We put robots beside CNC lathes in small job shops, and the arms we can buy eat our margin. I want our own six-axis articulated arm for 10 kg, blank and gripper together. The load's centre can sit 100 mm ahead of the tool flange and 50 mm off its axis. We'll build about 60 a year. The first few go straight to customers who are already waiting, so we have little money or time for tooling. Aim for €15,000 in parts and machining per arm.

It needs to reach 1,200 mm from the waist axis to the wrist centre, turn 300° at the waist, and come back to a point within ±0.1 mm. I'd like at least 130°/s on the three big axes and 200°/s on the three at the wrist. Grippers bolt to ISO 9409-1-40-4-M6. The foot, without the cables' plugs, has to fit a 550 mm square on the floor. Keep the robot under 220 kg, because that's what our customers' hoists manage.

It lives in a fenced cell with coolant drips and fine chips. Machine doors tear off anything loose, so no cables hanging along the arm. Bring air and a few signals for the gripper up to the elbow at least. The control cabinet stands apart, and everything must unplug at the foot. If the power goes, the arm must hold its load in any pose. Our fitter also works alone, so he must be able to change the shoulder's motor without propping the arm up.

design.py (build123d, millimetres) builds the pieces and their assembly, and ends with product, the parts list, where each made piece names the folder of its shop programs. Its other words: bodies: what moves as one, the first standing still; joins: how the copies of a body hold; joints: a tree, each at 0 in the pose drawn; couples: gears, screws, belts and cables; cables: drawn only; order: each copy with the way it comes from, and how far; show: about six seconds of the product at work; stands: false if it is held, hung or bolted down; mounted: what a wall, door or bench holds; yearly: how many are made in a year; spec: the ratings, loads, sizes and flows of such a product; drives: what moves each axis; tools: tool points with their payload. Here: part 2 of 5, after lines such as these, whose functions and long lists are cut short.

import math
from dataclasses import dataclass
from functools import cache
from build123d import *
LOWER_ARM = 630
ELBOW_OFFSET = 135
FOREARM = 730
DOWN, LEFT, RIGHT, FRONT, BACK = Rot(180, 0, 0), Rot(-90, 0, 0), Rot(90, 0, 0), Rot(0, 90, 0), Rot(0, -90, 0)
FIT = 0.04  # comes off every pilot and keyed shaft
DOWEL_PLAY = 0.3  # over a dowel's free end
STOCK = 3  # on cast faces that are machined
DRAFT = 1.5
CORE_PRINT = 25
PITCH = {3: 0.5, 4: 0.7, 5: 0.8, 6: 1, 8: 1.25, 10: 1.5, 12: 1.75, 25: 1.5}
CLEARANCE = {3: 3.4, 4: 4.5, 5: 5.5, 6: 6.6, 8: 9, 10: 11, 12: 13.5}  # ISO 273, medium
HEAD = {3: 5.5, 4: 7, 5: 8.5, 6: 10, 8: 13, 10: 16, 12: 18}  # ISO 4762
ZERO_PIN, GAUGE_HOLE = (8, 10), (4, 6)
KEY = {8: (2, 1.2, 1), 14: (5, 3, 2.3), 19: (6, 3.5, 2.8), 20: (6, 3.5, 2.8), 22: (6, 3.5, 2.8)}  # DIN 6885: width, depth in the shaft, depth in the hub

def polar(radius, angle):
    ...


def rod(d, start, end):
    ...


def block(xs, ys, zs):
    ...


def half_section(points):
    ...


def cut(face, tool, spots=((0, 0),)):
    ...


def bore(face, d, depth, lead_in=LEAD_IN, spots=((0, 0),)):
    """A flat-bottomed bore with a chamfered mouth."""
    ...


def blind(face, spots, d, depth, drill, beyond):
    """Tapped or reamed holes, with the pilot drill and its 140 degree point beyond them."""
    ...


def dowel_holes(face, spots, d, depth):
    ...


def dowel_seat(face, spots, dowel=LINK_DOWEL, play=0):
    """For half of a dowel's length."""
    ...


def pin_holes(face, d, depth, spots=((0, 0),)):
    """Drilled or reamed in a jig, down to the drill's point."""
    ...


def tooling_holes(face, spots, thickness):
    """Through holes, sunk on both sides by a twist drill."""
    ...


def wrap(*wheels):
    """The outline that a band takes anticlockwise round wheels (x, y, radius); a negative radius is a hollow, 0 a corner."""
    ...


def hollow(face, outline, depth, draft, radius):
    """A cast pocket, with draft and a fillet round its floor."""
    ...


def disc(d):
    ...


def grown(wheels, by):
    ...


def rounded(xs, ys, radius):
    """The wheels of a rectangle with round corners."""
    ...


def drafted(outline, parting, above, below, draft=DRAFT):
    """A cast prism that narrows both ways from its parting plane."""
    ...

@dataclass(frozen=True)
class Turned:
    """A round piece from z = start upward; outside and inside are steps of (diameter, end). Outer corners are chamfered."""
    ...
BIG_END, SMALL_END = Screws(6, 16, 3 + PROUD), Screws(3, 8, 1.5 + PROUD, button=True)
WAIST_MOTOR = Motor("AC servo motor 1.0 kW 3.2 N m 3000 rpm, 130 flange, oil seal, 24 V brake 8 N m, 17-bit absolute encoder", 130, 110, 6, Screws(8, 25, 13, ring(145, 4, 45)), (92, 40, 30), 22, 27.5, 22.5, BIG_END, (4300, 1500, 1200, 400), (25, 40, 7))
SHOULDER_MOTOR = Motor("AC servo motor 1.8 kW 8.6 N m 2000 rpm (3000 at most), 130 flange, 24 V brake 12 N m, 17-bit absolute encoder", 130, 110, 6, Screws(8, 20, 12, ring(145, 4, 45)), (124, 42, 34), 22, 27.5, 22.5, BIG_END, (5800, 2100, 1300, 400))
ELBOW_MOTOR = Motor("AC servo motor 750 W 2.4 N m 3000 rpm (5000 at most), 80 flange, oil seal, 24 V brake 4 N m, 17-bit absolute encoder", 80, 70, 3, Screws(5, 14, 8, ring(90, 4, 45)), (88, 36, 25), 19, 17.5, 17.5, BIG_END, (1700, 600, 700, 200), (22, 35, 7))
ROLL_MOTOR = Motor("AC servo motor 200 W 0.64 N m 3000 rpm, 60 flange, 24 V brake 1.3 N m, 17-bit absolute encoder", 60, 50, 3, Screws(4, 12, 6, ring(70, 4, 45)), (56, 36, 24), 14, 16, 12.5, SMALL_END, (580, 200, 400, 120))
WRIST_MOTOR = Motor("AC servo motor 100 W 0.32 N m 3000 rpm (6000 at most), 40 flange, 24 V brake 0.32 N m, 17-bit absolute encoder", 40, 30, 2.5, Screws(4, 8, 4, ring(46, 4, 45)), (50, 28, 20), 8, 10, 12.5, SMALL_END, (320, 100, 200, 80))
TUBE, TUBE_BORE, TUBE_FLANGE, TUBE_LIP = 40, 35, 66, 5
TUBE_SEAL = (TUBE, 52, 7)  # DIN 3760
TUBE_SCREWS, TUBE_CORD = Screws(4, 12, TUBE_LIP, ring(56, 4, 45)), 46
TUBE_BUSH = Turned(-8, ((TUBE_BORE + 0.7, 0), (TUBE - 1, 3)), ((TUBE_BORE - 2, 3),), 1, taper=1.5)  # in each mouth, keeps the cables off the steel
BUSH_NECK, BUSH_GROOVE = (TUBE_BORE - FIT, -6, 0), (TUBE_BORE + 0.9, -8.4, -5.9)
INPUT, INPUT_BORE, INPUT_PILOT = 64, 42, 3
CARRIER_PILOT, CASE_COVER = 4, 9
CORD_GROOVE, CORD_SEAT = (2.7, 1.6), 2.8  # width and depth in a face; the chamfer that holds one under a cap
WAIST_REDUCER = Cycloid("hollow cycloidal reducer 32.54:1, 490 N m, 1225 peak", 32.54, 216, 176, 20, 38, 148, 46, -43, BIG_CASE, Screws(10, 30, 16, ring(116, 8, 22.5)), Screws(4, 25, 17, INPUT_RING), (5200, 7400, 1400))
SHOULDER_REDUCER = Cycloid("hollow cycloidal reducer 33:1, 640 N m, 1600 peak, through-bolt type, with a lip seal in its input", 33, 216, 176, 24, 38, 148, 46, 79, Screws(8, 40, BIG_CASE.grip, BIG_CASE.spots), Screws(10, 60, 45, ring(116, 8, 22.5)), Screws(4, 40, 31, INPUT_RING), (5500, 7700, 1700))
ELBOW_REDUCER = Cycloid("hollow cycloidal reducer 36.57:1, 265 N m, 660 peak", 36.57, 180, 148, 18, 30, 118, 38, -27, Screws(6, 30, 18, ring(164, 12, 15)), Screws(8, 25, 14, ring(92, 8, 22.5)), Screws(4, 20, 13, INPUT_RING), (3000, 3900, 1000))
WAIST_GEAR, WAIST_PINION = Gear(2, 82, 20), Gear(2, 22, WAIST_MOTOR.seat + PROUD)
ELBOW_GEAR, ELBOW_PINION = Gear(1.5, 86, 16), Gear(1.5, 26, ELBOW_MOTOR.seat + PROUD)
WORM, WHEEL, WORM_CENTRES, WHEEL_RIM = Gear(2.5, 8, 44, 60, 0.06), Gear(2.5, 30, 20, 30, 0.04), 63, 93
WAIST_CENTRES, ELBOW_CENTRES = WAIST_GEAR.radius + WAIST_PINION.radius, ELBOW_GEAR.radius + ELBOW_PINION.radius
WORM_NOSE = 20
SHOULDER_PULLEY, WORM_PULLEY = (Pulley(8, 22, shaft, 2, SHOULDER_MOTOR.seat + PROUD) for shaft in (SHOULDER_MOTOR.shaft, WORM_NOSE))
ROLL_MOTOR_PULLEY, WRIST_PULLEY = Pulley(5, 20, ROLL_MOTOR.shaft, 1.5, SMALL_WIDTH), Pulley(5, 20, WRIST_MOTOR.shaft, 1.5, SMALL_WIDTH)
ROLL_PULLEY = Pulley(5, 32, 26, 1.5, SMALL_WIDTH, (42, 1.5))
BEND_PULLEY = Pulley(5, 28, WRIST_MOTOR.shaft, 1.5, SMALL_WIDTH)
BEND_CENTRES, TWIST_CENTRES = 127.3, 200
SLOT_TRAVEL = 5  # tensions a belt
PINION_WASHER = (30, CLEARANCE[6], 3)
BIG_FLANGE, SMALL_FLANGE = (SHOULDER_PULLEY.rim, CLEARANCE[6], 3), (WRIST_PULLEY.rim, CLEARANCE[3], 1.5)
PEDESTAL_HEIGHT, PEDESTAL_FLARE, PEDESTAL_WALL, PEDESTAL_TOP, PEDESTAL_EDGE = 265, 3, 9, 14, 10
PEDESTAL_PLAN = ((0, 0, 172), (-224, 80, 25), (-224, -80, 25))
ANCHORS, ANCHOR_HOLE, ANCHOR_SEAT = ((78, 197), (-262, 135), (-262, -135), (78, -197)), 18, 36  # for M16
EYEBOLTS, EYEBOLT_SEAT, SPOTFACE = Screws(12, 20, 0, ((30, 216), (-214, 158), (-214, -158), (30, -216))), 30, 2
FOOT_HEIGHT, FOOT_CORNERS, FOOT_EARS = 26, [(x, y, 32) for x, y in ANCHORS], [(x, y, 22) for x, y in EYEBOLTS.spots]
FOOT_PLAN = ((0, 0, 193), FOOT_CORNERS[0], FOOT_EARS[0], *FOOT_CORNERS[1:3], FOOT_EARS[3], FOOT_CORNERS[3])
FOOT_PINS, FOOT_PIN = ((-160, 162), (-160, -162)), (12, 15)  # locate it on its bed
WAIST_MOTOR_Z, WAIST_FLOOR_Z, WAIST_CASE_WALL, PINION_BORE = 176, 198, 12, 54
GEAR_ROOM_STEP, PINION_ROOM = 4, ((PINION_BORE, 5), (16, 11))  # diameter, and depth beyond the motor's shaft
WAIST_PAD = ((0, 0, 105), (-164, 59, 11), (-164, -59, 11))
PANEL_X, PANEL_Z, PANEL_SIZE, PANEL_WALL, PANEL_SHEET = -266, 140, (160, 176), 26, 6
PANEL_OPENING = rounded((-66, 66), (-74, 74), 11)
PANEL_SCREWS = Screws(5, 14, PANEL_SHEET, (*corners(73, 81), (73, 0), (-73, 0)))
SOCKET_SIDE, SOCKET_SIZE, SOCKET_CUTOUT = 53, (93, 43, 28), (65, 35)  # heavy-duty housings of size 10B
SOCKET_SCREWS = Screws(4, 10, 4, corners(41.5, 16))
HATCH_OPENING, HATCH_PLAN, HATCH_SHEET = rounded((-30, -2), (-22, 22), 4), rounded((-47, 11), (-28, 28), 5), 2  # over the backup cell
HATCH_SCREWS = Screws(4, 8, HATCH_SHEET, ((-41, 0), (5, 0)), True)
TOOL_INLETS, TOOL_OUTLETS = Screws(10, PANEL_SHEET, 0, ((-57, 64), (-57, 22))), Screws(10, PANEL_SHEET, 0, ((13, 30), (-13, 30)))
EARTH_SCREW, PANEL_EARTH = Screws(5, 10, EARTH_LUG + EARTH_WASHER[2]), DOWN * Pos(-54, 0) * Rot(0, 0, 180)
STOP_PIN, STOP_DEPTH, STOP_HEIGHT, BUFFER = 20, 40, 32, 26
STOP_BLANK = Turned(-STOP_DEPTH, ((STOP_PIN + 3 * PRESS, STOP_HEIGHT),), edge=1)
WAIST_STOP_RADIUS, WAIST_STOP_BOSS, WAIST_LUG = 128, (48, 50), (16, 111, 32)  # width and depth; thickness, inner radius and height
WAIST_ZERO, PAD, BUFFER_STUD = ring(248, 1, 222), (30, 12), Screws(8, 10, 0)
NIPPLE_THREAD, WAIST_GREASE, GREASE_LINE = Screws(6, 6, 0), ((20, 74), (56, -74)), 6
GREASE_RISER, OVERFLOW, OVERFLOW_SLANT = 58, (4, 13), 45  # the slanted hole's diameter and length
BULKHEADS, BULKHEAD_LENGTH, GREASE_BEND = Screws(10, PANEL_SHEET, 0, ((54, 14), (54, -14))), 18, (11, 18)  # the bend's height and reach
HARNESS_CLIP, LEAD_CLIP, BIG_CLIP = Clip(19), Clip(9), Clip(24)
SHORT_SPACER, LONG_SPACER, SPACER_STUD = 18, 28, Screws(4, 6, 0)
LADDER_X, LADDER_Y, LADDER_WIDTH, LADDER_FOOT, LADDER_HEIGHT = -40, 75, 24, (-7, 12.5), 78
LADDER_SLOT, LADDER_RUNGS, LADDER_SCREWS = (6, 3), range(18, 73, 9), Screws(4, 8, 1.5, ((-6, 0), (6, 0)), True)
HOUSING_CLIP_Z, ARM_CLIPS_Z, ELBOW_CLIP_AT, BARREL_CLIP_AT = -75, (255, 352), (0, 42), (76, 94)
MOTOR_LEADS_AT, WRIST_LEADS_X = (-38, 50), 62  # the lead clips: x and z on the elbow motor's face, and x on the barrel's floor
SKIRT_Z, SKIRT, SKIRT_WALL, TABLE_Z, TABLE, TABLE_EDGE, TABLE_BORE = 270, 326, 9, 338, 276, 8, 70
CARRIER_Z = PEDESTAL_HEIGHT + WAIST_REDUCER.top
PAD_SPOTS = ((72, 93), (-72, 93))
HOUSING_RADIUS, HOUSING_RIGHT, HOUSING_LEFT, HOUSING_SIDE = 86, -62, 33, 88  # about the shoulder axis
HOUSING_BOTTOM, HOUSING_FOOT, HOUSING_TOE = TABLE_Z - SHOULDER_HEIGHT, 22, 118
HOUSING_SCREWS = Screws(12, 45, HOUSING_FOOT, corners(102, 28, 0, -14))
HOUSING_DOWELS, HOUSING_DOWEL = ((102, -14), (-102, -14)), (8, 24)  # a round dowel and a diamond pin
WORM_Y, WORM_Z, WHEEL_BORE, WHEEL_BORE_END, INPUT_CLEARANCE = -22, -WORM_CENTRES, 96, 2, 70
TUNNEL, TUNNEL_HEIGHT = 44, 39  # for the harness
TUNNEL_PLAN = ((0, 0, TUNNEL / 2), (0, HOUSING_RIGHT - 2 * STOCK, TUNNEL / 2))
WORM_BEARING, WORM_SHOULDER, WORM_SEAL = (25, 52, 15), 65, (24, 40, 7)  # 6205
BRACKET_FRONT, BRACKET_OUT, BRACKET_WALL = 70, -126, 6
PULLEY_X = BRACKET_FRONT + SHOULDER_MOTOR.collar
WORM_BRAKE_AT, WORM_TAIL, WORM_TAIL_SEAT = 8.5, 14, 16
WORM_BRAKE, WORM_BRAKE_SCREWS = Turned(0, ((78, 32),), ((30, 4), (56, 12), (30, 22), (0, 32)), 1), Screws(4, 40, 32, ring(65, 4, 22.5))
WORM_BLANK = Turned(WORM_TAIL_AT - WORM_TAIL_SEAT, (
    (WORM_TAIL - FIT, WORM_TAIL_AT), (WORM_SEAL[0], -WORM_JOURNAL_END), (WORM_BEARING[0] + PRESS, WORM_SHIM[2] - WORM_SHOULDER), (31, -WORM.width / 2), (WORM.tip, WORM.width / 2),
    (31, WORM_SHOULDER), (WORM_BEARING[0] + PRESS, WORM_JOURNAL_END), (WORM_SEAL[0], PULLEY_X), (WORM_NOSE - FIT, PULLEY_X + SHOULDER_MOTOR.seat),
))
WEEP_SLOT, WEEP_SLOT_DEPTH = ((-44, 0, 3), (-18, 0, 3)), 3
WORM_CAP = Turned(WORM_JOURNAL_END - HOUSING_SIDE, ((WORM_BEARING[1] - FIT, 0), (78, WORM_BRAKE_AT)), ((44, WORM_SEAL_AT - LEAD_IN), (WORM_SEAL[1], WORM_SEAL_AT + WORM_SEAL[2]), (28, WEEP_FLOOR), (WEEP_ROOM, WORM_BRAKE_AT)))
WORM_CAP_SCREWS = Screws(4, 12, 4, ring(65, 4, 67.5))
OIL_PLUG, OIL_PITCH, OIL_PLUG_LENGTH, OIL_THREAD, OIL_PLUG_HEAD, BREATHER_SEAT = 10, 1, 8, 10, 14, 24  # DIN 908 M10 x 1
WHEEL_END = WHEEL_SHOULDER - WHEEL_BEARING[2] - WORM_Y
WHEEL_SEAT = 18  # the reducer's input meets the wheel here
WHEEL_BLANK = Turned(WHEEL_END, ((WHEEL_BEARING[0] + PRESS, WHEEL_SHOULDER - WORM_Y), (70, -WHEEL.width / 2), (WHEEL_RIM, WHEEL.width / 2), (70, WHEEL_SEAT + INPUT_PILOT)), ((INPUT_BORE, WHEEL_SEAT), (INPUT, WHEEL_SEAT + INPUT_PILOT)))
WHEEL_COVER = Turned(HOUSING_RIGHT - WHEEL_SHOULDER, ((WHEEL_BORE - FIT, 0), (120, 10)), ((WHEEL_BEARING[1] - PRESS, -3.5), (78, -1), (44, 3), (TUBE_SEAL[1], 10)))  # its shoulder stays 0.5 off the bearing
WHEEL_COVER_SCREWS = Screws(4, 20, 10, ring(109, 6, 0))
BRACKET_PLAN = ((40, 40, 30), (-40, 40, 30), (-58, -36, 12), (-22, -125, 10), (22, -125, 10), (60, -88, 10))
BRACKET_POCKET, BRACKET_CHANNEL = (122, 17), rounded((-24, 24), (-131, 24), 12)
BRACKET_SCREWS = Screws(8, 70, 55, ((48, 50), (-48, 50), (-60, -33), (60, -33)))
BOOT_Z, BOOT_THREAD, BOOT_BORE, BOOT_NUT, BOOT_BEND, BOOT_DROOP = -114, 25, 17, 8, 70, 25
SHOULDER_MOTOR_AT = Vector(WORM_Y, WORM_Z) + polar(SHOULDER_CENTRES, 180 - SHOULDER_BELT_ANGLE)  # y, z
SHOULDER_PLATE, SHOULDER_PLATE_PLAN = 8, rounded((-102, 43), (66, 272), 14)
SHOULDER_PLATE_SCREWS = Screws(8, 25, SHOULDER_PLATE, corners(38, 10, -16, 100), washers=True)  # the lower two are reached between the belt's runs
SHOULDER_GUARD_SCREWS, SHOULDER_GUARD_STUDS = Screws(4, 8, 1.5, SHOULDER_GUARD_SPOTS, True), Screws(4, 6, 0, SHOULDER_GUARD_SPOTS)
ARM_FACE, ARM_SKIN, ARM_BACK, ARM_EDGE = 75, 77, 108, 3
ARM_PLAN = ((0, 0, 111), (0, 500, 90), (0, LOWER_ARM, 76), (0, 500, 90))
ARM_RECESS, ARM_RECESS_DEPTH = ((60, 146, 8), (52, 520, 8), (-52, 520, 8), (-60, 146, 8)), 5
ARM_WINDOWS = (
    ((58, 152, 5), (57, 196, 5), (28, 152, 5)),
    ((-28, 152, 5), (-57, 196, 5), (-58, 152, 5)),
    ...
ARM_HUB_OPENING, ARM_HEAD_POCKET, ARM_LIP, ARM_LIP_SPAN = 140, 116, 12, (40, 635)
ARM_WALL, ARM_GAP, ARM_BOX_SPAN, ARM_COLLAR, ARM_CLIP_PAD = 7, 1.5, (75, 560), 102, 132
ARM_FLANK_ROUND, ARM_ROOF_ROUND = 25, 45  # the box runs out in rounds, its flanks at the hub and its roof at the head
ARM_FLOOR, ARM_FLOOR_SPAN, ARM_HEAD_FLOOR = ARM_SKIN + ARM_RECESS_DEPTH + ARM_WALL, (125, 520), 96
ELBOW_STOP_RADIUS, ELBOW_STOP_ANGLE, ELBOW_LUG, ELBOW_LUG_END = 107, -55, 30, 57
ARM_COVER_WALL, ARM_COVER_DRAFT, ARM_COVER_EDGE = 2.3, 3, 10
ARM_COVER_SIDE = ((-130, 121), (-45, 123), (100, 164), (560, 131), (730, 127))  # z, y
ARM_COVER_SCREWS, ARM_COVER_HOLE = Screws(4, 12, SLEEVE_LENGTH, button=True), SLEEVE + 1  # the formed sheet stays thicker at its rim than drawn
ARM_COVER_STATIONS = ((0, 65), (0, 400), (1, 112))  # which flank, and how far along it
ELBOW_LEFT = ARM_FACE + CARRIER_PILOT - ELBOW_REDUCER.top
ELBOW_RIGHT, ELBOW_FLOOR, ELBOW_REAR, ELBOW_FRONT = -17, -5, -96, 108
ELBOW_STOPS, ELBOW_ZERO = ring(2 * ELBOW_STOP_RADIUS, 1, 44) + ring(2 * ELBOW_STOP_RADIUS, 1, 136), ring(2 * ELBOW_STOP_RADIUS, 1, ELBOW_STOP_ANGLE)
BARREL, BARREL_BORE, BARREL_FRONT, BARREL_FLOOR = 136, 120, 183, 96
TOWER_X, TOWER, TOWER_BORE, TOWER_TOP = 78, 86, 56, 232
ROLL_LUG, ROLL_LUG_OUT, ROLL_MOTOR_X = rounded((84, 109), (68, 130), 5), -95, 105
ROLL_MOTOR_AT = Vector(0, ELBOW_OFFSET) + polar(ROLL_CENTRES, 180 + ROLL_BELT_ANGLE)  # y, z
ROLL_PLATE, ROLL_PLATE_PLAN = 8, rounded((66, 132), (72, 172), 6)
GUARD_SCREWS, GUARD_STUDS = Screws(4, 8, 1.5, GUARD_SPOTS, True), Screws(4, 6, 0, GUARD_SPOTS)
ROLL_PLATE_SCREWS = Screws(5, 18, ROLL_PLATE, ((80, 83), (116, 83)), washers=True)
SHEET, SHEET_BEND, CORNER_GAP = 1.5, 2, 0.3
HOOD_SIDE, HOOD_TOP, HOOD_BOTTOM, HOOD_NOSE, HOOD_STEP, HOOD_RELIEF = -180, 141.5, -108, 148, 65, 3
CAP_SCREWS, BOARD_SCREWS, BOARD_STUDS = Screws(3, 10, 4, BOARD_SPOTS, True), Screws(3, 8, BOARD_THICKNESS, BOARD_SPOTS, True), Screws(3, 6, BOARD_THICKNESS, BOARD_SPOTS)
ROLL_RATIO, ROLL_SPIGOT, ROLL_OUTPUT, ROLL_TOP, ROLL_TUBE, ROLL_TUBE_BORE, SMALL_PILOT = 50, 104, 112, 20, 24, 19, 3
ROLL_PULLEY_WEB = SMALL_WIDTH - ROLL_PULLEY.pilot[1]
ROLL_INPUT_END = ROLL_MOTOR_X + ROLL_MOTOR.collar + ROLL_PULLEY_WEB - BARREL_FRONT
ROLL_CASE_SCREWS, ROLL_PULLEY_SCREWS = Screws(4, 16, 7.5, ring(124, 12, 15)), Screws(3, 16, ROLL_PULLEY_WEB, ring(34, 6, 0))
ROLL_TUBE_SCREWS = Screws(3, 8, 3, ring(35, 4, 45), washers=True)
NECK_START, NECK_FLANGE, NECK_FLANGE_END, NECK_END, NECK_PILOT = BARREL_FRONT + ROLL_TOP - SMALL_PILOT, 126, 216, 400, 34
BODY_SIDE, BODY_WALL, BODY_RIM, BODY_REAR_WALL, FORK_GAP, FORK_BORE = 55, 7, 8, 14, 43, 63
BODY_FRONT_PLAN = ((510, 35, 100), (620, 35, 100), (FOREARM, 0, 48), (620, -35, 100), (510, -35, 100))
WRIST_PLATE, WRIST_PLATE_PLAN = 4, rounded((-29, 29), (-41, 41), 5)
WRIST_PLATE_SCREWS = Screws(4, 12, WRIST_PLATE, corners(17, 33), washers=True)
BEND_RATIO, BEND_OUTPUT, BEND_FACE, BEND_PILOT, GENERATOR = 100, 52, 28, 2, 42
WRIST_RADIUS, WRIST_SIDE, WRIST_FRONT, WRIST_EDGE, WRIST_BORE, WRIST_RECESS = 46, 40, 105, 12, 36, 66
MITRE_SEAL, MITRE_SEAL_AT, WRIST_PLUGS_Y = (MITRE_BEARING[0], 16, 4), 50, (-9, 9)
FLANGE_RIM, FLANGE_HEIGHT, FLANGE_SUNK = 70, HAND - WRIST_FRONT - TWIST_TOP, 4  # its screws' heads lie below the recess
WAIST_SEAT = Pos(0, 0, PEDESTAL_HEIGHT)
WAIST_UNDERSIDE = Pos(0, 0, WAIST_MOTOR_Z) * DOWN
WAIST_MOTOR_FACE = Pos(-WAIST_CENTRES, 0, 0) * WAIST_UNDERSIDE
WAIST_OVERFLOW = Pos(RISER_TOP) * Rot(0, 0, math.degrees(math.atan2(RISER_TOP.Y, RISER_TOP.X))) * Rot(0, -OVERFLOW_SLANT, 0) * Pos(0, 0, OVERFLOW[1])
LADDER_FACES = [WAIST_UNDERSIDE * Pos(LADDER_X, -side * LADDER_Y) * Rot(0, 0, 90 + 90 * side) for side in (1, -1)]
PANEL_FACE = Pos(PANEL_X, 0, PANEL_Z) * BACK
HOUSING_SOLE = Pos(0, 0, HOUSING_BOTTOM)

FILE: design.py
HOUSING_REDUCER_FACE = Pos(0, HOUSING_LEFT - CARRIER_PILOT, 0) * LEFT
HOUSING_COVER_FACE = Pos(0, HOUSING_RIGHT, 0) * RIGHT
HOUSING_CLIP = HOUSING_COVER_FACE * Pos(HARNESS_CLIP.reach, HOUSING_CLIP_Z)
WORM_FRONT, WORM_REAR = Pos(HOUSING_SIDE, WORM_Y, WORM_Z) * FRONT, Pos(-HOUSING_SIDE, WORM_Y, WORM_Z) * BACK
# The worm's oil goes in at the breather until it runs out at the level plug, 14 below the wheel's bore; the drain lies under the sump
OIL_DRAIN, OIL_LEVEL, OIL_BREATHER = HOUSING_COVER_FACE * Pos(-59, -86), Pos(-HOUSING_SIDE, 17, -36) * BACK, Pos(-68, -5, 40) * BACK
OIL_WAYS = ((OIL_DRAIN, WORM_Y - HOUSING_RIGHT), (OIL_LEVEL, HOUSING_SIDE), (OIL_BREATHER, 50))  # and their depths
UPRIGHT = FRONT * Rot(0, 0, 180)  # faces forward, with its own x up and its own y to the right
BRACKET_FACE, BOOT_FACE = Pos(BRACKET_FRONT, 0, 0) * UPRIGHT, Pos(0, BRACKET_OUT, BOOT_Z) * RIGHT
ARM_HUB, ARM_HEAD = Pos(0, ARM_FACE, 0) * RIGHT, Pos(0, ARM_FACE, LOWER_ARM) * RIGHT
ARM_HEAD_JOINT = Pos(0, ARM_FACE + CARRIER_PILOT, LOWER_ARM) * LEFT
ARM_CLIPS = [Pos(HARNESS_CLIP.reach, ARM_CLIP_PAD, z) * RIGHT for z in ARM_CLIPS_Z]  # screwed through the windows
ARM_EARTH = Pos(0, ARM_BACK, 0) * LEFT * Pos(*polar(93, -30)) * Rot(0, 0, 90)  # on bare metal
ARM_STOP = Pos(0, ELBOW_LUG_END, LOWER_ARM) * RIGHT * Pos(*ELBOW_ZERO[0])
ELBOW_SEAT, ELBOW_UNDERSIDE = Pos(0, ELBOW_LEFT, 0) * LEFT, Pos(0, ELBOW_RIGHT, 0) * RIGHT
ELBOW_MOTOR_FACE = Pos(0, 0, -ELBOW_CENTRES) * ELBOW_UNDERSIDE
ELBOW_CLIP = ELBOW_UNDERSIDE * Pos(*ELBOW_CLIP_AT) * Rot(0, 0, 180) * Pos(HARNESS_CLIP.reach, 0)
BARREL_CLIP = Pos(BARREL_CLIP_AT[0], -BIG_CLIP.reach, BARREL_CLIP_AT[1]) * Rot(0, 0, -90)  # screwed through the tower
WRIST_LEADS_CLIP = Pos(WRIST_LEADS_X, LEAD_CLIP.reach, BARREL_CLIP_AT[1]) * Rot(0, 0, 90)
MOTOR_LEADS_CLIP = ELBOW_UNDERSIDE * Pos(*MOTOR_LEADS_AT) * Rot(0, 0, 180) * Pos(LEAD_CLIP.reach, 0)
ROLL_SEAT, LID_FACE = Pos(BARREL_FRONT, 0, ELBOW_OFFSET) * FRONT, Pos(ELBOW_REAR, 0, ELBOW_OFFSET) * BACK
ROLL_PORTS = [Pos(x, 0, ELBOW_OFFSET) * Rot(angle, 0, 0) * Pos(0, 0, BARREL / 2) for x, angle in ((166, 120), (159, 134))]  # fill and vent the roll reducer
ROLL_LUG_FACE, TOWER_FACE = Pos(ROLL_MOTOR_X, 0, 0) * UPRIGHT, Pos(TOWER_X, 0, TOWER_TOP)
HOOD_REAR_FACE, HOOD_TOP_FACE, APRON_FACE = Pos(ELBOW_REAR, 0, 0) * BACK, Pos(0, 0, HOOD_TOP - SHEET), Pos(ELBOW_FRONT, 0, 0) * FRONT
NECK_JOINT, BODY_JOINT = Pos(NECK_START + SMALL_PILOT, 0, 0) * FRONT, Pos(NECK_END, 0, 0) * FRONT
NECK_NOSE = BODY_JOINT * DOWN
BODY_RIGHT, BODY_LEFT = Pos(0, -BODY_SIDE, 0) * RIGHT, Pos(0, BODY_SIDE, 0) * LEFT
FORK_RIGHT, FORK_LEFT = Pos(FOREARM, 0, 0) * BODY_RIGHT, Pos(FOREARM, 0, 0) * BODY_LEFT
BEND_MOTOR_FACE, TWIST_MOTOR_FACE = Pos(-BEND_CENTRES, 0, 0) * FORK_RIGHT, Pos(-TWIST_CENTRES, 0, 0) * FORK_LEFT
WRIST_JOINT, WRIST_NOSE = Pos(0, -BEND_FACE, 0) * LEFT, Pos(WRIST_FRONT, 0, 0) * FRONT
WRIST_PLUGS = [Pos(-WRIST_RADIUS, y, 0) * BACK for y in WRIST_PLUGS_Y]
# The setting gauge's holes, in pairs across shoulder, roll, bend and twist
HOUSING_GAUGE, ARM_GAUGE = Pos(-HOUSING_SIDE, 20, 0) * BACK, Pos(-ARM_PLAN[0][2], 92, 0) * BACK
BARREL_GAUGE, NECK_GAUGE = Pos(170, 0, ELBOW_OFFSET + BARREL / 2), Pos(208, 0, NECK_FLANGE / 2)
FORK_GAUGE, WRIST_GAUGES = Pos(FOREARM, (FORK_GAP + BODY_SIDE) / 2, BODY_FRONT_PLAN[2][2]), (Pos(0, 0, WRIST_RADIUS), Pos(80, 0, 43))
FLANGE_GAUGE = Pos(-FLANGE_RIM / 2, 0, 6) * BACK


# ================================================================ Pedestal
def pedestal_shell(inset, top):
    """The flared column, or with an inset the room inside it."""
    with BuildPart() as shell:
        flare = (PEDESTAL_HEIGHT + STOCK) * math.tan(math.radians(PEDESTAL_FLARE))
        drafted(grown(PEDESTAL_PLAN, flare - inset), Pos(0, 0, -STOCK), top + STOCK, 0, PEDESTAL_FLARE)
        fillet(shell.faces().sort_by(Axis.Z)[-1].edges(), PEDESTAL_EDGE - inset / 2)
    return shell.part


@cache
def panel_pad():
    """The pad for the connector plate, with the print of the core that forms its face and opening."""
    with BuildPart() as pad:
        plan = rounded((PANEL_X - 22, -240), (-PANEL_SIZE[1] / 2 - 4, PANEL_SIZE[1] / 2 + 4), 6)
        drafted(wrap(*plan), Pos(0, 0, FOOT_HEIGHT), PANEL_Z + PANEL_SIZE[0] / 2 + 7 - FOOT_HEIGHT, 0, 1)
    return pad.part


@cache
def pedestal_pattern():
    with BuildPart() as pattern:
        drafted(wrap(*FOOT_PLAN), Pos(0, 0, -STOCK), FOOT_HEIGHT + STOCK, 0, 2)
        fillet(pattern.faces().sort_by(Axis.Z)[-1].edges(), 3)
        add(pedestal_shell(0, PEDESTAL_HEIGHT + STOCK))
        fillet(pattern.faces().filter_by(Plane.XY).sort_by(Axis.Z)[1].inner_wires()[0].edges(), 3)
        add(panel_pad())
        hollow(Pos(0, 0, PEDESTAL_HEIGHT + STOCK), disc(WAIST_REDUCER.spigot - 2 * STOCK), PEDESTAL_HEIGHT - WAIST_FLOOR_Z, 2, 4)  # the waist gear's case
    return pattern.part


@cache
def pedestal_core():
    case = WAIST_REDUCER.spigot + 2 * WAIST_CASE_WALL
    with BuildPart() as core:
        add(pedestal_shell(PEDESTAL_WALL, PEDESTAL_HEIGHT - PEDESTAL_TOP))
        cut(Pos(), rod(case, WAIST_MOTOR_Z - STOCK, PEDESTAL_HEIGHT))
        fillet(core.faces().sort_by(Axis.Z)[-1].inner_wires()[0].edges(), PEDESTAL_TOP)
        cut(Pos(-WAIST_CENTRES, 0), rod(PINION_BORE + 2 * WAIST_CASE_WALL, WAIST_MOTOR_Z, PEDESTAL_HEIGHT))
        width, depth = WAIST_STOP_BOSS
        cut(Pos(), block((case / 2 - 10, PEDESTAL_PLAN[0][2]), (-width / 2, width / 2), (PEDESTAL_HEIGHT - depth, PEDESTAL_HEIGHT)))
        with BuildSketch(Plane.XY.offset(WAIST_MOTOR_Z - STOCK)):
            with Locations((-WAIST_CENTRES, 0)):
                RectangleRounded(WAIST_MOTOR.frame + 4, WAIST_MOTOR.frame + 4, 14)
        extrude(amount=WAIST_FLOOR_Z - WAIST_MOTOR_Z + STOCK, mode=Mode.SUBTRACT)
        extrude(PANEL_FACE * wrap(*PANEL_OPENING), PANEL_WALL, dir=(1, 0, 0))
        add(panel_pad().split(Plane(PANEL_FACE)))
    return core.part


def gear_case(seat, underside, reducer, motor, motor_face, depth):
    """The bores for a reducer, its centre gear, the cable tube's seal and the motor with its pinion."""
    bore(seat, reducer.spigot, reducer.spigot_length + 2, 1)
    bore(seat, reducer.spigot - GEAR_ROOM_STEP, depth, 0)
    reducer.case_screws.tap(seat)
    dowel_seat(seat, reducer.case_dowel)
    bore(underside, TUBE_SEAL[1], TUBE_SEAL[2])
    bore(underside, INPUT_BORE, 30, 0)
    bore(motor_face, motor.pilot, motor.pilot_height + 1)
    for d, beyond in PINION_ROOM:
        bore(motor_face, d, motor.tip + beyond, 0)


def make_pedestal():
    with BuildPart() as pedestal:
        add(pedestal_pattern())
        add(pedestal_core(), mode=Mode.SUBTRACT)
        split(bisect_by=Plane.XY, keep=Keep.TOP)
        split(bisect_by=Plane(WAIST_SEAT), keep=Keep.BOTTOM)
        extrude(WAIST_UNDERSIDE * wrap(*WAIST_PAD), STOCK + 1, dir=(0, 0, -1), mode=Mode.SUBTRACT)
        gear_case(WAIST_SEAT, WAIST_UNDERSIDE, WAIST_REDUCER, WAIST_MOTOR, WAIST_MOTOR_FACE, PEDESTAL_HEIGHT - WAIST_FLOOR_Z)
        WAIST_MOTOR.screws.tap(WAIST_MOTOR_FACE)
        cut(WAIST_UNDERSIDE, rod(NIPPLE_THREAD.d, WAIST_MOTOR_Z - WAIST_FLOOR_Z, 0), WAIST_GREASE[:1])
        blind(WAIST_UNDERSIDE, WAIST_GREASE[1:], NIPPLE_THREAD.d, NIPPLE_THREAD.depth, NIPPLE_THREAD.d - PITCH[NIPPLE_THREAD.d], GREASE_RISER - NIPPLE_THREAD.depth)
        pin_holes(WAIST_OVERFLOW, *OVERFLOW)
        for face in LADDER_FACES:
            LADDER_SCREWS.tap(face)
        dowel_holes(WAIST_SEAT, ((WAIST_STOP_RADIUS, 0),), STOP_PIN, STOP_DEPTH)
        dowel_holes(WAIST_SEAT, WAIST_ZERO, *ZERO_PIN)
        dowel_holes(DOWN, FOOT_PINS, *FOOT_PIN)
        for d, seat, spots in ((ANCHOR_HOLE, ANCHOR_SEAT, ANCHORS), (EYEBOLTS.d, EYEBOLT_SEAT, EYEBOLTS.spots)):
            cut(Pos(), rod(d, 0, FOOT_HEIGHT), spots)
            cut(Pos(), rod(seat, FOOT_HEIGHT - SPOTFACE, FOOT_HEIGHT + 1), spots)
        PANEL_SCREWS.tap(PANEL_FACE)
    return pedestal.part


def make_connector_plate():
    with BuildPart() as plate:
        with BuildSketch():
            RectangleRounded(*PANEL_SIZE, 6)
            with Locations((0, SOCKET_SIDE), (0, -SOCKET_SIDE)):
                RectangleRounded(*SOCKET_CUTOUT, 3, mode=Mode.SUBTRACT)
            add(wrap(*HATCH_OPENING), mode=Mode.SUBTRACT)
        extrude(amount=PANEL_SHEET)
        PANEL_SCREWS.clear(Pos())
        for side in (SOCKET_SIDE, -SOCKET_SIDE):
            SOCKET_SCREWS.tap(Pos(0, side, PANEL_SHEET), PANEL_SHEET)
        BOARD_STUDS.tap(PANEL_BOARD, PANEL_SHEET)
        EARTH_SCREW.tap(PANEL_EARTH, PANEL_SHEET)
        BULKHEADS.tap(DOWN, PANEL_SHEET)
        TOOL_INLETS.tap(DOWN, PANEL_SHEET)
        HATCH_SCREWS.tap(Pos(0, 0, PANEL_SHEET), PANEL_SHEET)
    return plate.part


def make_cell_hatch():
    with BuildPart() as hatch:
        extrude(wrap(*HATCH_PLAN), HATCH_SHEET, dir=(0, 0, 1))
        HATCH_SCREWS.clear(Pos())
    return hatch.part


def make_stop_pin():
    return turned(STOP_BLANK)


def make_harness_ladder():
    (heel, outside), half = LADDER_FOOT, LADDER_WIDTH / 2
    with BuildPart() as ladder:
        extrude(Plane.YZ.offset(-half).location * folded((heel, 0), 0, outside - OUTER_BEND - heel, (90,), LADDER_HEIGHT - OUTER_BEND), LADDER_WIDTH, dir=(1, 0, 0))
        with BuildSketch(Plane.XZ.offset(-outside)):
            with Locations(*((0, rung) for rung in LADDER_RUNGS)):
                Rectangle(*LADDER_SLOT)
        extrude(amount=SHEET, mode=Mode.SUBTRACT)
        LADDER_SCREWS.clear(Pos())
    return ladder.part


PANEL_BOARD = DOWN * Rot(0, 0, 90)


def tube_blank(length):
    return Turned(-length, ((TUBE - FIT, 0), (TUBE_FLANGE, TUBE_LIP)), ((TUBE_BORE, TUBE_LIP),), 0.8)


WAIST_TUBE = tube_blank(CARRIER_Z - WAIST_MOTOR_Z + 2)
SHOULDER_TUBE = tube_blank(ARM_FACE + SHOULDER_REDUCER.spigot_length - HOUSING_RIGHT + WHEEL_COVER.end + 2)
ELBOW_TUBE = tube_blank(ARM_FACE + CARRIER_PILOT - ELBOW_RIGHT + 2)
ROLL_TUBE_BLANK = Turned(ROLL_INPUT_END - ROLL_PULLEY_WEB - 5 - ROLL_TOP, ((ROLL_TUBE - FIT, 0), (44, ROLL_TUBE_SCREWS.grip)), ((ROLL_TUBE_BORE, ROLL_TUBE_SCREWS.grip),))


def flanged(blank, screws, face=Pos(), sunk=0):
    """A turned piece with a ring of screw holes."""
    with BuildPart() as piece:
        revolve(blank.section(), Axis.Z)
        screws.clear(face, sunk)
    return piece.part


def mouths(blank):
    return Pos(0, 0, blank.end), Pos(0, 0, blank.start) * DOWN


def cable_tube(blank):
    with BuildPart() as tube:
        add(flanged(blank, TUBE_SCREWS))
        for mouth in mouths(blank):
            cut(mouth, rod(*BUSH_GROOVE))
    return tube.part


def make_waist_tube():
    return cable_tube(WAIST_TUBE)


def make_shoulder_tube():
    return cable_tube(SHOULDER_TUBE)


def make_elbow_tube():
    return cable_tube(ELBOW_TUBE)


def make_tube_bush():
    neck, start, end = BUSH_NECK
    with BuildPart() as bush:
        revolve(TUBE_BUSH.section(), Axis.Z)
        cut(Pos(0, 0, start), washer(TUBE, neck, end - start))
    return bush.part


def make_roll_tube():
    return flanged(ROLL_TUBE_BLANK, ROLL_TUBE_SCREWS)


# ================================================================ Gears and pulleys
def gear_blank(gear):
    return Turned(-INPUT_PILOT, ((gear.tip, gear.width - INPUT_PILOT),), ((INPUT, 0), (INPUT_BORE, gear.width - INPUT_PILOT)))


def pinion_blank(gear, motor):
    return Turned(0, ((gear.tip, gear.width),), ((motor.shaft, gear.width),))


def keyway(shaft, start, end):
    width, _, depth = KEY[shaft]
    cut(Pos(), block((0, shaft / 2 + depth), (-width / 2, width / 2), (start, end)))


def key_outline(shaft, seat):
    """A key's round-ended plan on the floor of its pocket, in the middle of a seat that starts at z = 0."""
    width, depth, _ = KEY[shaft]
    reach = (key_length(seat) - width) / 2
    return Pos(shaft / 2 - depth, 0, seat / 2) * FRONT * wrap((-reach, 0, width / 2), (reach, 0, width / 2))


def key_length(seat):
    return 2 * math.floor(seat / 2) - 4


def toothed(blank, gear, middle):
    """A turned blank with its teeth cut."""
    with BuildPart() as wheel:
        start = Pos(0, 0, middle - gear.width / 2) * Rot(0, 0, -gear.twist / 2) * gear.outline()
        if gear.helix:
            add(Solid.extrude_linear_with_rotation(start, (0, 0, middle - gear.width / 2), (0, 0, gear.width), gear.twist))
        else:
            extrude(start, gear.width, dir=(0, 0, 1))
        r, reach, ends = gear.tip / 2 + 0.1, blank.edge + 0.2, [(middle + way * (gear.width / 2 + 0.1), way) for way in (1, -1)]
        revolve([half_section([(r - reach, z), (r, z), (r, z - way * reach)]) for z, way in ends], Axis.Z, mode=Mode.SUBTRACT)  # chamfers the tooth ends
        hub = 2 * gear.root - 1
        cut(Pos(), rod(hub, blank.start, blank.end))
        add(Solid.revolve(blank.section(), 360, Axis.Z) & rod(hub + 0.5, blank.start, blank.end))
    return wheel.part


def centre_gear(gear, screws):
    with BuildPart() as wheel:
        add(toothed(gear_blank(gear), gear, gear.width / 2 - INPUT_PILOT))
        screws.clear(Pos())
    return wheel.part


def pinion(gear, motor):
    with BuildPart() as wheel:
        add(toothed(pinion_blank(gear, motor), gear, gear.width / 2))
        keyway(motor.shaft, 0, gear.width)
    return wheel.part


def make_waist_gear():
    return centre_gear(WAIST_GEAR, WAIST_REDUCER.input_screws)


def make_elbow_gear():
    return centre_gear(ELBOW_GEAR, ELBOW_REDUCER.input_screws)


def make_waist_pinion():
    return pinion(WAIST_PINION, WAIST_MOTOR)


def make_elbow_pinion():
    return pinion(ELBOW_PINION, ELBOW_MOTOR)


WORM_KEYS = ((Pos(0, 0, PULLEY_X), WORM_NOSE, SHOULDER_MOTOR.seat), (Pos(0, 0, WORM_BLANK.start), WORM_TAIL, WORM_TAIL_SEAT))


def make_worm():
    with BuildPart() as worm:
        add(toothed(WORM_BLANK, WORM, 0))
        for face, shaft, seat in WORM_KEYS:
            extrude(face * key_outline(shaft, seat), 10, dir=(1, 0, 0), mode=Mode.SUBTRACT)
        BIG_END.tap(Pos(0, 0, WORM_BLANK.end))
    return worm.part


def wheel_section(z):
    """The outline that the worm, lying on the +y side, leaves of its wheel as the two roll together."""
    per_degree, reach = WORM.lead / 360, WORM.radius + 1.25 * WORM.module
    root = WORM_CENTRES - math.sqrt(reach ** 2 - z ** 2)
    tip = min(WORM_CENTRES - math.sqrt((WORM.radius - WORM.module) ** 2 - z ** 2), WHEEL_RIM / 2)
    radii, flanks = [root + (tip - root) * share for share in (0.01, 0.08, 0.25, 0.5, 0.75, 1)], []
    for r in radii:
        span, sides = math.acos(root / r), []
        for angle in (span * k / 40 for k in range(-40, 41)):
            y = WORM_CENTRES - r * math.cos(angle)
            thread_at = per_degree * math.degrees(math.atan2(z, y)) - r * math.sin(angle)
            half = per_degree * WORM.half_tooth(math.hypot(y, z)) + (WORM.backlash + WHEEL.backlash) / 2
            sides += [math.degrees(angle + (thread_at + side * half) / WHEEL.radius) for side in (1, -1)]
        flanks.append((min(sides), max(sides)))
    step, edges = 360 / WHEEL.teeth, []
    for gap in (90 + k * step for k in range(WHEEL.teeth)):
        down, up = ([(*polar(r, gap + flank[side]), z) for r, flank in zip(radii, flanks)] for side in (0, 1))
        edges += [Edge.make_spline(down[::-1]), Edge.make_line(down[0], up[0]), Edge.make_spline(up), Edge.make_line(up[-1], (*polar(tip, gap + step + flanks[-1][0]), z))]
    return Wire(edges)


def make_worm_wheel():
    screws, hub = SHOULDER_REDUCER.input_screws, WHEEL_BLANK.outside[1][0]
    with BuildPart() as wheel:
        add(Solid.make_loft([wheel_section(WHEEL.width * (k / 6 - 0.5)) for k in range(7)]))
        cut(Pos(), rod(hub, WHEEL_END, WHEEL_SEAT))
        add(Solid.revolve(WHEEL_BLANK.section(), 360, Axis.Z) & rod(hub + 1, WHEEL_END, WHEEL_BLANK.end))
        cut(Pos(), rod(CLEARANCE[screws.d], WHEEL_END, WHEEL_SEAT), screws.spots)
        cut(Pos(), rod(HEAD[screws.d] + 0.5, WHEEL_END, WHEEL_SEAT - screws.grip), screws.spots)
    return wheel.part


def pulley(size, screws=None):
    with BuildPart() as wheel:
        revolve(size.blank.section(), Axis.Z)
        with BuildSketch(Plane.XY.offset(size.flange)):
            with PolarLocations(0, size.teeth, 180 / size.teeth):
                add(wrap(*size.groove))
        extrude(amount=size.width, mode=Mode.SUBTRACT)
        if screws:
            screws.clear(Pos(0, 0, size.pilot[1]))
        else:
            keyway(size.bore, 0, size.width)
    return wheel.part


def make_shoulder_pulley():
    return pulley(SHOULDER_PULLEY)


def make_worm_pulley():
    return pulley(WORM_PULLEY)


def make_roll_motor_pulley():
    return pulley(ROLL_MOTOR_PULLEY)


def make_roll_pulley():
    return pulley(ROLL_PULLEY, ROLL_PULLEY_SCREWS)


def make_wrist_pulley():
    return pulley(WRIST_PULLEY)


def make_bend_pulley():
    return pulley(BEND_PULLEY)


def washer(outside, inside, thickness):
    with BuildPart() as part:
        with BuildSketch():
            Circle(outside / 2)
            Circle(inside / 2, mode=Mode.SUBTRACT)
        extrude(amount=thickness)
    return part.part


def make_pinion_washer():
    return washer(*PINION_WASHER)


def make_big_flange():
    return washer(*BIG_FLANGE)


def make_small_flange():
    return washer(*SMALL_FLANGE)


# ================================================================ Turret
SKIRT_SLOPE = (SKIRT - TABLE) / 2 / (TABLE_Z - SKIRT_Z)


@cache
def turntable_pattern():
    with BuildPart() as pattern:
        revolve(half_section([(0, SKIRT_Z), (SKIRT / 2, SKIRT_Z), (TABLE / 2 - SKIRT_SLOPE * STOCK, TABLE_Z + STOCK), (0, TABLE_Z + STOCK)]), Axis.Z)
        fillet(pattern.faces().sort_by(Axis.Z)[-1].edges(), TABLE_EDGE)
    return pattern.part


@cache
def turntable_core():
    web, inner = CARRIER_Z - CARRIER_PILOT - STOCK, SKIRT / 2 - SKIRT_WALL
    with BuildPart() as core:
        revolve(half_section([(0, SKIRT_Z), (inner, SKIRT_Z), (inner - SKIRT_SLOPE * (web - SKIRT_Z), web), (0, web)]), Axis.Z)
        fillet(core.faces().sort_by(Axis.Z)[-1].edges(), 4)
        add(rod(TABLE_BORE - 2 * STOCK, web, TABLE_Z + STOCK))
        thickness, nose, height = WAIST_LUG
        extrude(Pos(0, 0, web - height) * wrap(*rounded((-inner - 10, -nose - 1), (-thickness / 2, thickness / 2), 4)), height + 1, dir=(0, 0, 1), taper=-DRAFT, mode=Mode.SUBTRACT)  # the stop's lug
    return core.part


TABLE_UNDERSIDE, TABLE_FACE = Pos(0, 0, CARRIER_Z - CARRIER_PILOT) * DOWN, Pos(0, 0, TABLE_Z)
TABLE_SPOTFACE, TABLE_THICKNESS = WAIST_REDUCER.spigot + 6, TABLE_Z - CARRIER_Z + CARRIER_PILOT + STOCK

def make_turntable():
    with BuildPart() as turntable:
        add(turntable_pattern())
        add(turntable_core(), mode=Mode.SUBTRACT)
        split(bisect_by=Plane(TABLE_FACE), keep=Keep.BOTTOM)
        cut(TABLE_UNDERSIDE, rod(TABLE_SPOTFACE, 0, 2 * STOCK))
        bore(TABLE_UNDERSIDE, WAIST_REDUCER.carrier, CARRIER_PILOT)
        bore(TABLE_FACE, TABLE_BORE, TABLE_Z - CARRIER_Z, 2)
        WAIST_REDUCER.carrier_screws.clear(Pos(0, 0, CARRIER_Z), 12)
        HOUSING_SCREWS.tap(TABLE_FACE, TABLE_THICKNESS)
        tooling_holes(TABLE_FACE, HOUSING_SCREWS.spots, TABLE_THICKNESS)
        dowel_holes(TABLE_FACE, HOUSING_DOWELS, HOUSING_DOWEL[0], HOUSING_DOWEL[1] / 2)
        dowel_seat(Pos(0, 0, CARRIER_Z) * DOWN, WAIST_REDUCER.carrier_dowel)
        cut(TABLE_FACE, rod(ZERO_PIN[0], -TABLE_THICKNESS - 1, 0), WAIST_ZERO)
        for spot in PAD_SPOTS:
            BUFFER_STUD.tap(TABLE_FACE * Pos(*spot))
    return turntable.part


@cache
def housing_pattern():
    side, toe, instep = HOUSING_SIDE + STOCK + 1, HOUSING_TOE, HOUSING_BOTTOM + HOUSING_FOOT + STOCK + 1
    half = ((toe - 4, HOUSING_BOTTOM - STOCK + 4, 4), (toe - 6, instep - 6, 6), (side + 5, instep + 5, -5), (side - 40, -10, 40))
    with BuildPart() as pattern:
        outline = wrap(*half, (0, 0, HOUSING_RADIUS), *((-x, z, r) for x, z, r in half[::-1]))
        drafted(outline, Pos(0, WORM_Y, 0) * RIGHT, WORM_Y - HOUSING_RIGHT + STOCK, HOUSING_LEFT - WORM_Y + STOCK, 1.2)
    return pattern.part


@cache
def housing_core():
    with BuildPart() as core:
        add(RIGHT * rod(WHEEL_BORE - 2 * STOCK, STOCK - WHEEL_BORE_END, STOCK - HOUSING_RIGHT))
        add(LEFT * rod(INPUT_CLEARANCE - 2 * STOCK, -10, HOUSING_LEFT + STOCK))
        reach = HOUSING_SIDE + STOCK + 1
        add(Pos(0, WORM_Y, WORM_Z) * FRONT * rod(WORM_BEARING[1] - 2 * STOCK, -reach, reach))
        add(block((-34, 34), (WORM_Y - 21, WORM_Y + 21), (WORM_Z, -20)))  # where the worm meets its wheel
    return core.part


def make_shoulder_housing():
    with BuildPart() as housing:
        add(housing_pattern())
        add(housing_core(), mode=Mode.SUBTRACT)
        add(block((-200, 200), (HOUSING_RIGHT, HOUSING_LEFT), (HOUSING_BOTTOM, 200)), mode=Mode.INTERSECT)
        for side in (1, -1):
            cut(Pos(), block(sorted((side * HOUSING_SIDE, side * 200)), (-100, 100), (HOUSING_BOTTOM + HOUSING_FOOT, 100)))
        bore(HOUSING_COVER_FACE, WHEEL_BORE, WHEEL_BORE_END - HOUSING_RIGHT, CORD_SEAT)
        bore(Pos(0, HOUSING_LEFT, 0) * LEFT, SHOULDER_REDUCER.carrier, CARRIER_PILOT)
        bore(HOUSING_REDUCER_FACE, INPUT_CLEARANCE, HOUSING_LEFT - WHEEL_BORE_END)
        for end in (WORM_FRONT, WORM_REAR):
            bore(end, WORM_BEARING[1], HOUSING_SIDE + 1, CORD_SEAT)
            WORM_CAP_SCREWS.tap(end)
        extrude(HOUSING_SOLE * wrap(*TUNNEL_PLAN), TUNNEL_HEIGHT, dir=(0, 0, 1), mode=Mode.SUBTRACT)
        SHOULDER_REDUCER.carrier_screws.tap(HOUSING_REDUCER_FACE)
        dowel_seat(HOUSING_REDUCER_FACE, SHOULDER_REDUCER.carrier_dowel)
        pin_holes(HOUSING_GAUGE, *GAUGE_HOLE)
        WHEEL_COVER_SCREWS.tap(HOUSING_COVER_FACE)
        BRACKET_SCREWS.tap(HOUSING_COVER_FACE)
        SPACER_STUD.tap(HOUSING_CLIP)
        HOUSING_SCREWS.clear(HOUSING_SOLE)
        dowel_holes(HOUSING_SOLE * DOWN, [(x, -y) for x, y in HOUSING_DOWELS], HOUSING_DOWEL[0], HOUSING_DOWEL[1] / 2 + DOWEL_PLAY)
        cut(OIL_BREATHER, rod(BREATHER_SEAT, 0, HOUSING_SIDE))
        for face, depth in OIL_WAYS:
            blind(face, ((0, 0),), OIL_PLUG, OIL_THREAD, OIL_PLUG - OIL_PITCH, depth - OIL_THREAD)
    return housing.part


def make_worm_cap():
    with BuildPart() as cap:
        add(flanged(WORM_CAP, WORM_CAP_SCREWS, sunk=WORM_CAP.end))
        WORM_BRAKE_SCREWS.tap(Pos(0, 0, WORM_CAP.end), WORM_CAP.end)
        extrude(Pos(0, 0, WORM_CAP.end) * wrap(*WEEP_SLOT), WEEP_SLOT_DEPTH, dir=(0, 0, -1), mode=Mode.SUBTRACT)
    return cap.part


def make_wheel_cover():
    return flanged(WHEEL_COVER, WHEEL_COVER_SCREWS)


def make_motor_bracket():
    depth = HOUSING_RIGHT - BRACKET_OUT
    with BuildPart() as bracket:
        extrude(HOUSING_COVER_FACE * wrap(*BRACKET_PLAN), depth, dir=(0, -1, 0))
        chamfer(bracket.faces().sort_by(Axis.Y)[0].edges(), 2)
        bore(Pos(0, HOUSING_RIGHT, 0) * LEFT, *BRACKET_POCKET)
        extrude(HOUSING_COVER_FACE * wrap(*BRACKET_CHANNEL), depth - BRACKET_WALL, dir=(0, -1, 0), mode=Mode.SUBTRACT)
        BRACKET_SCREWS.clear(HOUSING_COVER_FACE, depth)
        SHOULDER_PLATE_SCREWS.tap(BRACKET_FACE)
        cut(BOOT_FACE, rod(BOOT_THREAD, -BRACKET_WALL, 0))
    return bracket.part


def motor_plate(plan, thickness, motor, at, screws, angle):
    """Carries a motor; its slots lie along the belt, and tension it."""
    width = max(CLEARANCE[screws.d], round(0.72 * thickness, 1))  # a laser cuts none narrower
    with BuildPart() as plate:
        with BuildSketch():
            add(wrap(*plan))
            with Locations(*screws.spots):
                SlotOverall(width + SLOT_TRAVEL, width, angle, mode=Mode.SUBTRACT)
        extrude(amount=thickness)
        bore(Pos(*at) * DOWN, motor.pilot, thickness)
        motor.screws.tap(Pos(*at) * DOWN, thickness)
    return plate.part


SHOULDER_PLATE_AT, ROLL_PLATE_AT = (SHOULDER_MOTOR_AT.Y, -SHOULDER_MOTOR_AT.X), (ROLL_MOTOR_AT.Y, -ROLL_MOTOR_AT.X)


def make_shoulder_plate():
    with BuildPart() as plate:
        add(motor_plate(SHOULDER_PLATE_PLAN, SHOULDER_PLATE, SHOULDER_MOTOR, SHOULDER_PLATE_AT, SHOULDER_PLATE_SCREWS, 90))
        SHOULDER_GUARD_STUDS.tap(Pos(0, 0, SHOULDER_PLATE), SHOULDER_PLATE)
    return plate.part


def make_roll_plate():
    with BuildPart() as plate:
        add(motor_plate(ROLL_PLATE_PLAN, ROLL_PLATE, ROLL_MOTOR, ROLL_PLATE_AT, ROLL_PLATE_SCREWS, 90))
        GUARD_STUDS.tap(Pos(0, 0, ROLL_PLATE), ROLL_PLATE)
    return plate.part


def make_wrist_plate():
    return motor_plate(WRIST_PLATE_PLAN, WRIST_PLATE, WRIST_MOTOR, (0, 0), WRIST_PLATE_SCREWS, 0)


# ================================================================ Lower arm
ARM_LIP_INSET = ARM_COVER_WALL / math.cos(math.radians(ARM_COVER_DRAFT))


def across_arm(y):
    return Pos(0, y, 0) * RIGHT


def arm_cover_faces():
    """Where the cover's screws meet the lip, square to its drafted flank."""
    faces, rise = [], ARM_COVER_HOLE
    for flank, along in ARM_COVER_STATIONS:
        (_, z0, r0), (_, z1, r1) = ARM_PLAN[flank:flank + 2]
        taper = math.degrees(math.asin((r0 - r1) / (z1 - z0)))
        out = r0 - ARM_LIP_INSET - rise * math.tan(math.radians(ARM_COVER_DRAFT))
        faces += [Pos(0, 0, z0) * Rot(0, -side * taper, 0) * Pos(side * out, ARM_BACK + rise, along) * Rot(0, 0, side * ARM_COVER_DRAFT) * Rot(0, 90 * side, 0) for side in (1, -1)]
    return faces


def arm_span(start, end, taper):
    """Keeps a length of what stands on the arm's back."""
    extrude(across_arm(ARM_BACK) * wrap(*rounded((-150, 150), (start, end), 0)), 70, dir=(0, 1, 0), taper=taper, mode=Mode.INTERSECT)


def arm_cover_shape(inset, edge=None):
    """The cover's outside; with an inset, the tool that it is formed over, or the box under it."""
    with BuildPart() as shape:
        with BuildSketch(Plane.ZY) as side:
            with BuildLine():
                Polyline((ARM_COVER_SIDE[0][0], ARM_FACE), *ARM_COVER_SIDE, (ARM_COVER_SIDE[-1][0], ARM_FACE), close=True)
            make_face()
            fillet(side.vertices().sort_by(Axis.X)[2:-2], 120)
            if inset:
                offset(amount=-inset, kind=Kind.INTERSECTION)
        extrude(amount=150, both=True)
        plan = grown(ARM_PLAN, -inset / math.cos(math.radians(ARM_COVER_DRAFT)))
        extrude(across_arm(ARM_BACK) * plan, 70, dir=(0, 1, 0), taper=ARM_COVER_DRAFT, mode=Mode.INTERSECT)
        crown = shape.faces().filter_by(lambda face: face.normal_at().Y > 0.8).edges()
        fillet(crown.filter_by(lambda edge: abs(edge.tangent_at(0.5).X) < 0.999 or edge.geom_type != GeomType.LINE), edge or ARM_COVER_EDGE - inset)
    return shape.part


ARM_BOX_INSET = ARM_COVER_WALL + ARM_GAP
ARM_ROOM_INSET = ARM_BOX_INSET + ARM_WALL


@cache
def arm_core():
    """The room in the box, with a print over each hub."""
    plan = grown(ARM_PLAN, -ARM_ROOM_INSET / math.cos(math.radians(ARM_COVER_DRAFT)))
    with BuildPart() as core:
        add(arm_cover_shape(ARM_ROOM_INSET, 2))
        arm_span(ARM_BOX_SPAN[0] - 2 * CORE_PRINT, 2 * LOWER_ARM, 3)
        for span, floor in ((ARM_FLOOR_SPAN, ARM_FLOOR), ((ARM_FLOOR_SPAN[0] + 20, 2 * LOWER_ARM), ARM_HEAD_FLOOR)):
            with BuildPart() as sunk:
                extrude(across_arm(ARM_BACK) * plan, ARM_BACK - floor, dir=(0, -1, 0), taper=ARM_COVER_DRAFT)
                extrude(across_arm(ARM_BACK) * wrap(*rounded((-150, 150), span, 0)), ARM_BACK - floor, dir=(0, -1, 0), taper=30, mode=Mode.INTERSECT)
                fillet(sunk.faces().sort_by(Axis.Y)[0].edges(), ARM_EDGE)
        with BuildPart() as head:  # the print over the head stands above the roof, and forms its end
            extrude(across_arm(ARM_BACK) * plan, ARM_COVER_SIDE[3][1] - ARM_BACK, dir=(0, 1, 0), taper=ARM_COVER_DRAFT)
            arm_span(ARM_BOX_SPAN[1], 2 * LOWER_ARM, 3)
            fillet(head.faces().sort_by(Axis.Z)[0].edges().sort_by(SortBy.LENGTH)[:2], ARM_ROOF_ROUND)
        for window in ARM_WINDOWS:  # a collar stiffens each
            extrude(across_arm(ARM_SKIN) * grown(window, ARM_WALL + 1.5), ARM_COLLAR - ARM_SKIN, dir=(0, 1, 0), taper=3, mode=Mode.SUBTRACT)
        for face in ARM_CLIPS:
            extrude(face * wrap(*rounded((-HARNESS_CLIP.reach - 8, 8), (-10, 10), 5)), 20, dir=(0, 1, 0), taper=-10, mode=Mode.SUBTRACT)
    return core.part


@cache
def arm_pattern():
    out = (0, 1, 0)
    with BuildPart() as arm:
        drafted(wrap(*ARM_PLAN), across_arm(ARM_BACK), ARM_BACK - ARM_SKIN, 0)
        fillet(arm.faces().sort_by(Axis.Y)[0].edges(), ARM_EDGE)
        with BuildPart():  # the box
            add(arm_cover_shape(ARM_BOX_INSET))
            arm_span(*ARM_LIP_SPAN, 10)
            start, lip, r = ARM_BOX_SPAN[0], ARM_BACK + ARM_LIP, ARM_FLANK_ROUND
            run_out = wrap((0, lip, 0), (start - r, lip + r, r), (start + 2, lip + 2 * r, 0), (0, lip + 2 * r, 0))
            extrude(Plane.ZY * run_out, 150, both=True, mode=Mode.SUBTRACT)
        with BuildPart():  # the two lips that the cover is screwed to
            extrude(across_arm(ARM_BACK) * grown(ARM_PLAN, -ARM_LIP_INSET), ARM_LIP, dir=out, taper=ARM_COVER_DRAFT)
            arm_span(*ARM_LIP_SPAN, 10)
        hollow(across_arm(ARM_SKIN), wrap(*ARM_RECESS), ARM_RECESS_DEPTH, 10, 2.5)
        for z, d in ((0, SHOULDER_REDUCER.flange - 3), (LOWER_ARM, ELBOW_REDUCER.carrier + 16)):
            with BuildSketch(Plane(across_arm(ARM_SKIN + ARM_RECESS_DEPTH))):
                with Locations((0, z)):
                    Circle(d / 2)
            extrude(amount=ARM_SKIN + ARM_RECESS_DEPTH - ARM_FACE + STOCK, taper=5)
        extrude(ARM_STOP * disc(ELBOW_LUG), ARM_FLOOR - ELBOW_LUG_END, dir=out, taper=-3)
        for window in ARM_WINDOWS:
            extrude(across_arm(ARM_SKIN) * grown(window, 1.5), ARM_COLLAR - ARM_SKIN, dir=out, taper=3, mode=Mode.SUBTRACT)
        hollow(across_arm(ARM_FACE - STOCK), disc(SHOULDER_REDUCER.spigot - 2 * STOCK), SHOULDER_REDUCER.spigot_length + 2, 3, 3)
        for face, d in ((ARM_HUB, ARM_HUB_OPENING), (ARM_HEAD, TABLE_BORE - 2 * STOCK)):
            hollow(face * Pos(0, 0, STOCK), disc(d), 41, 3, 1)
    return arm.part
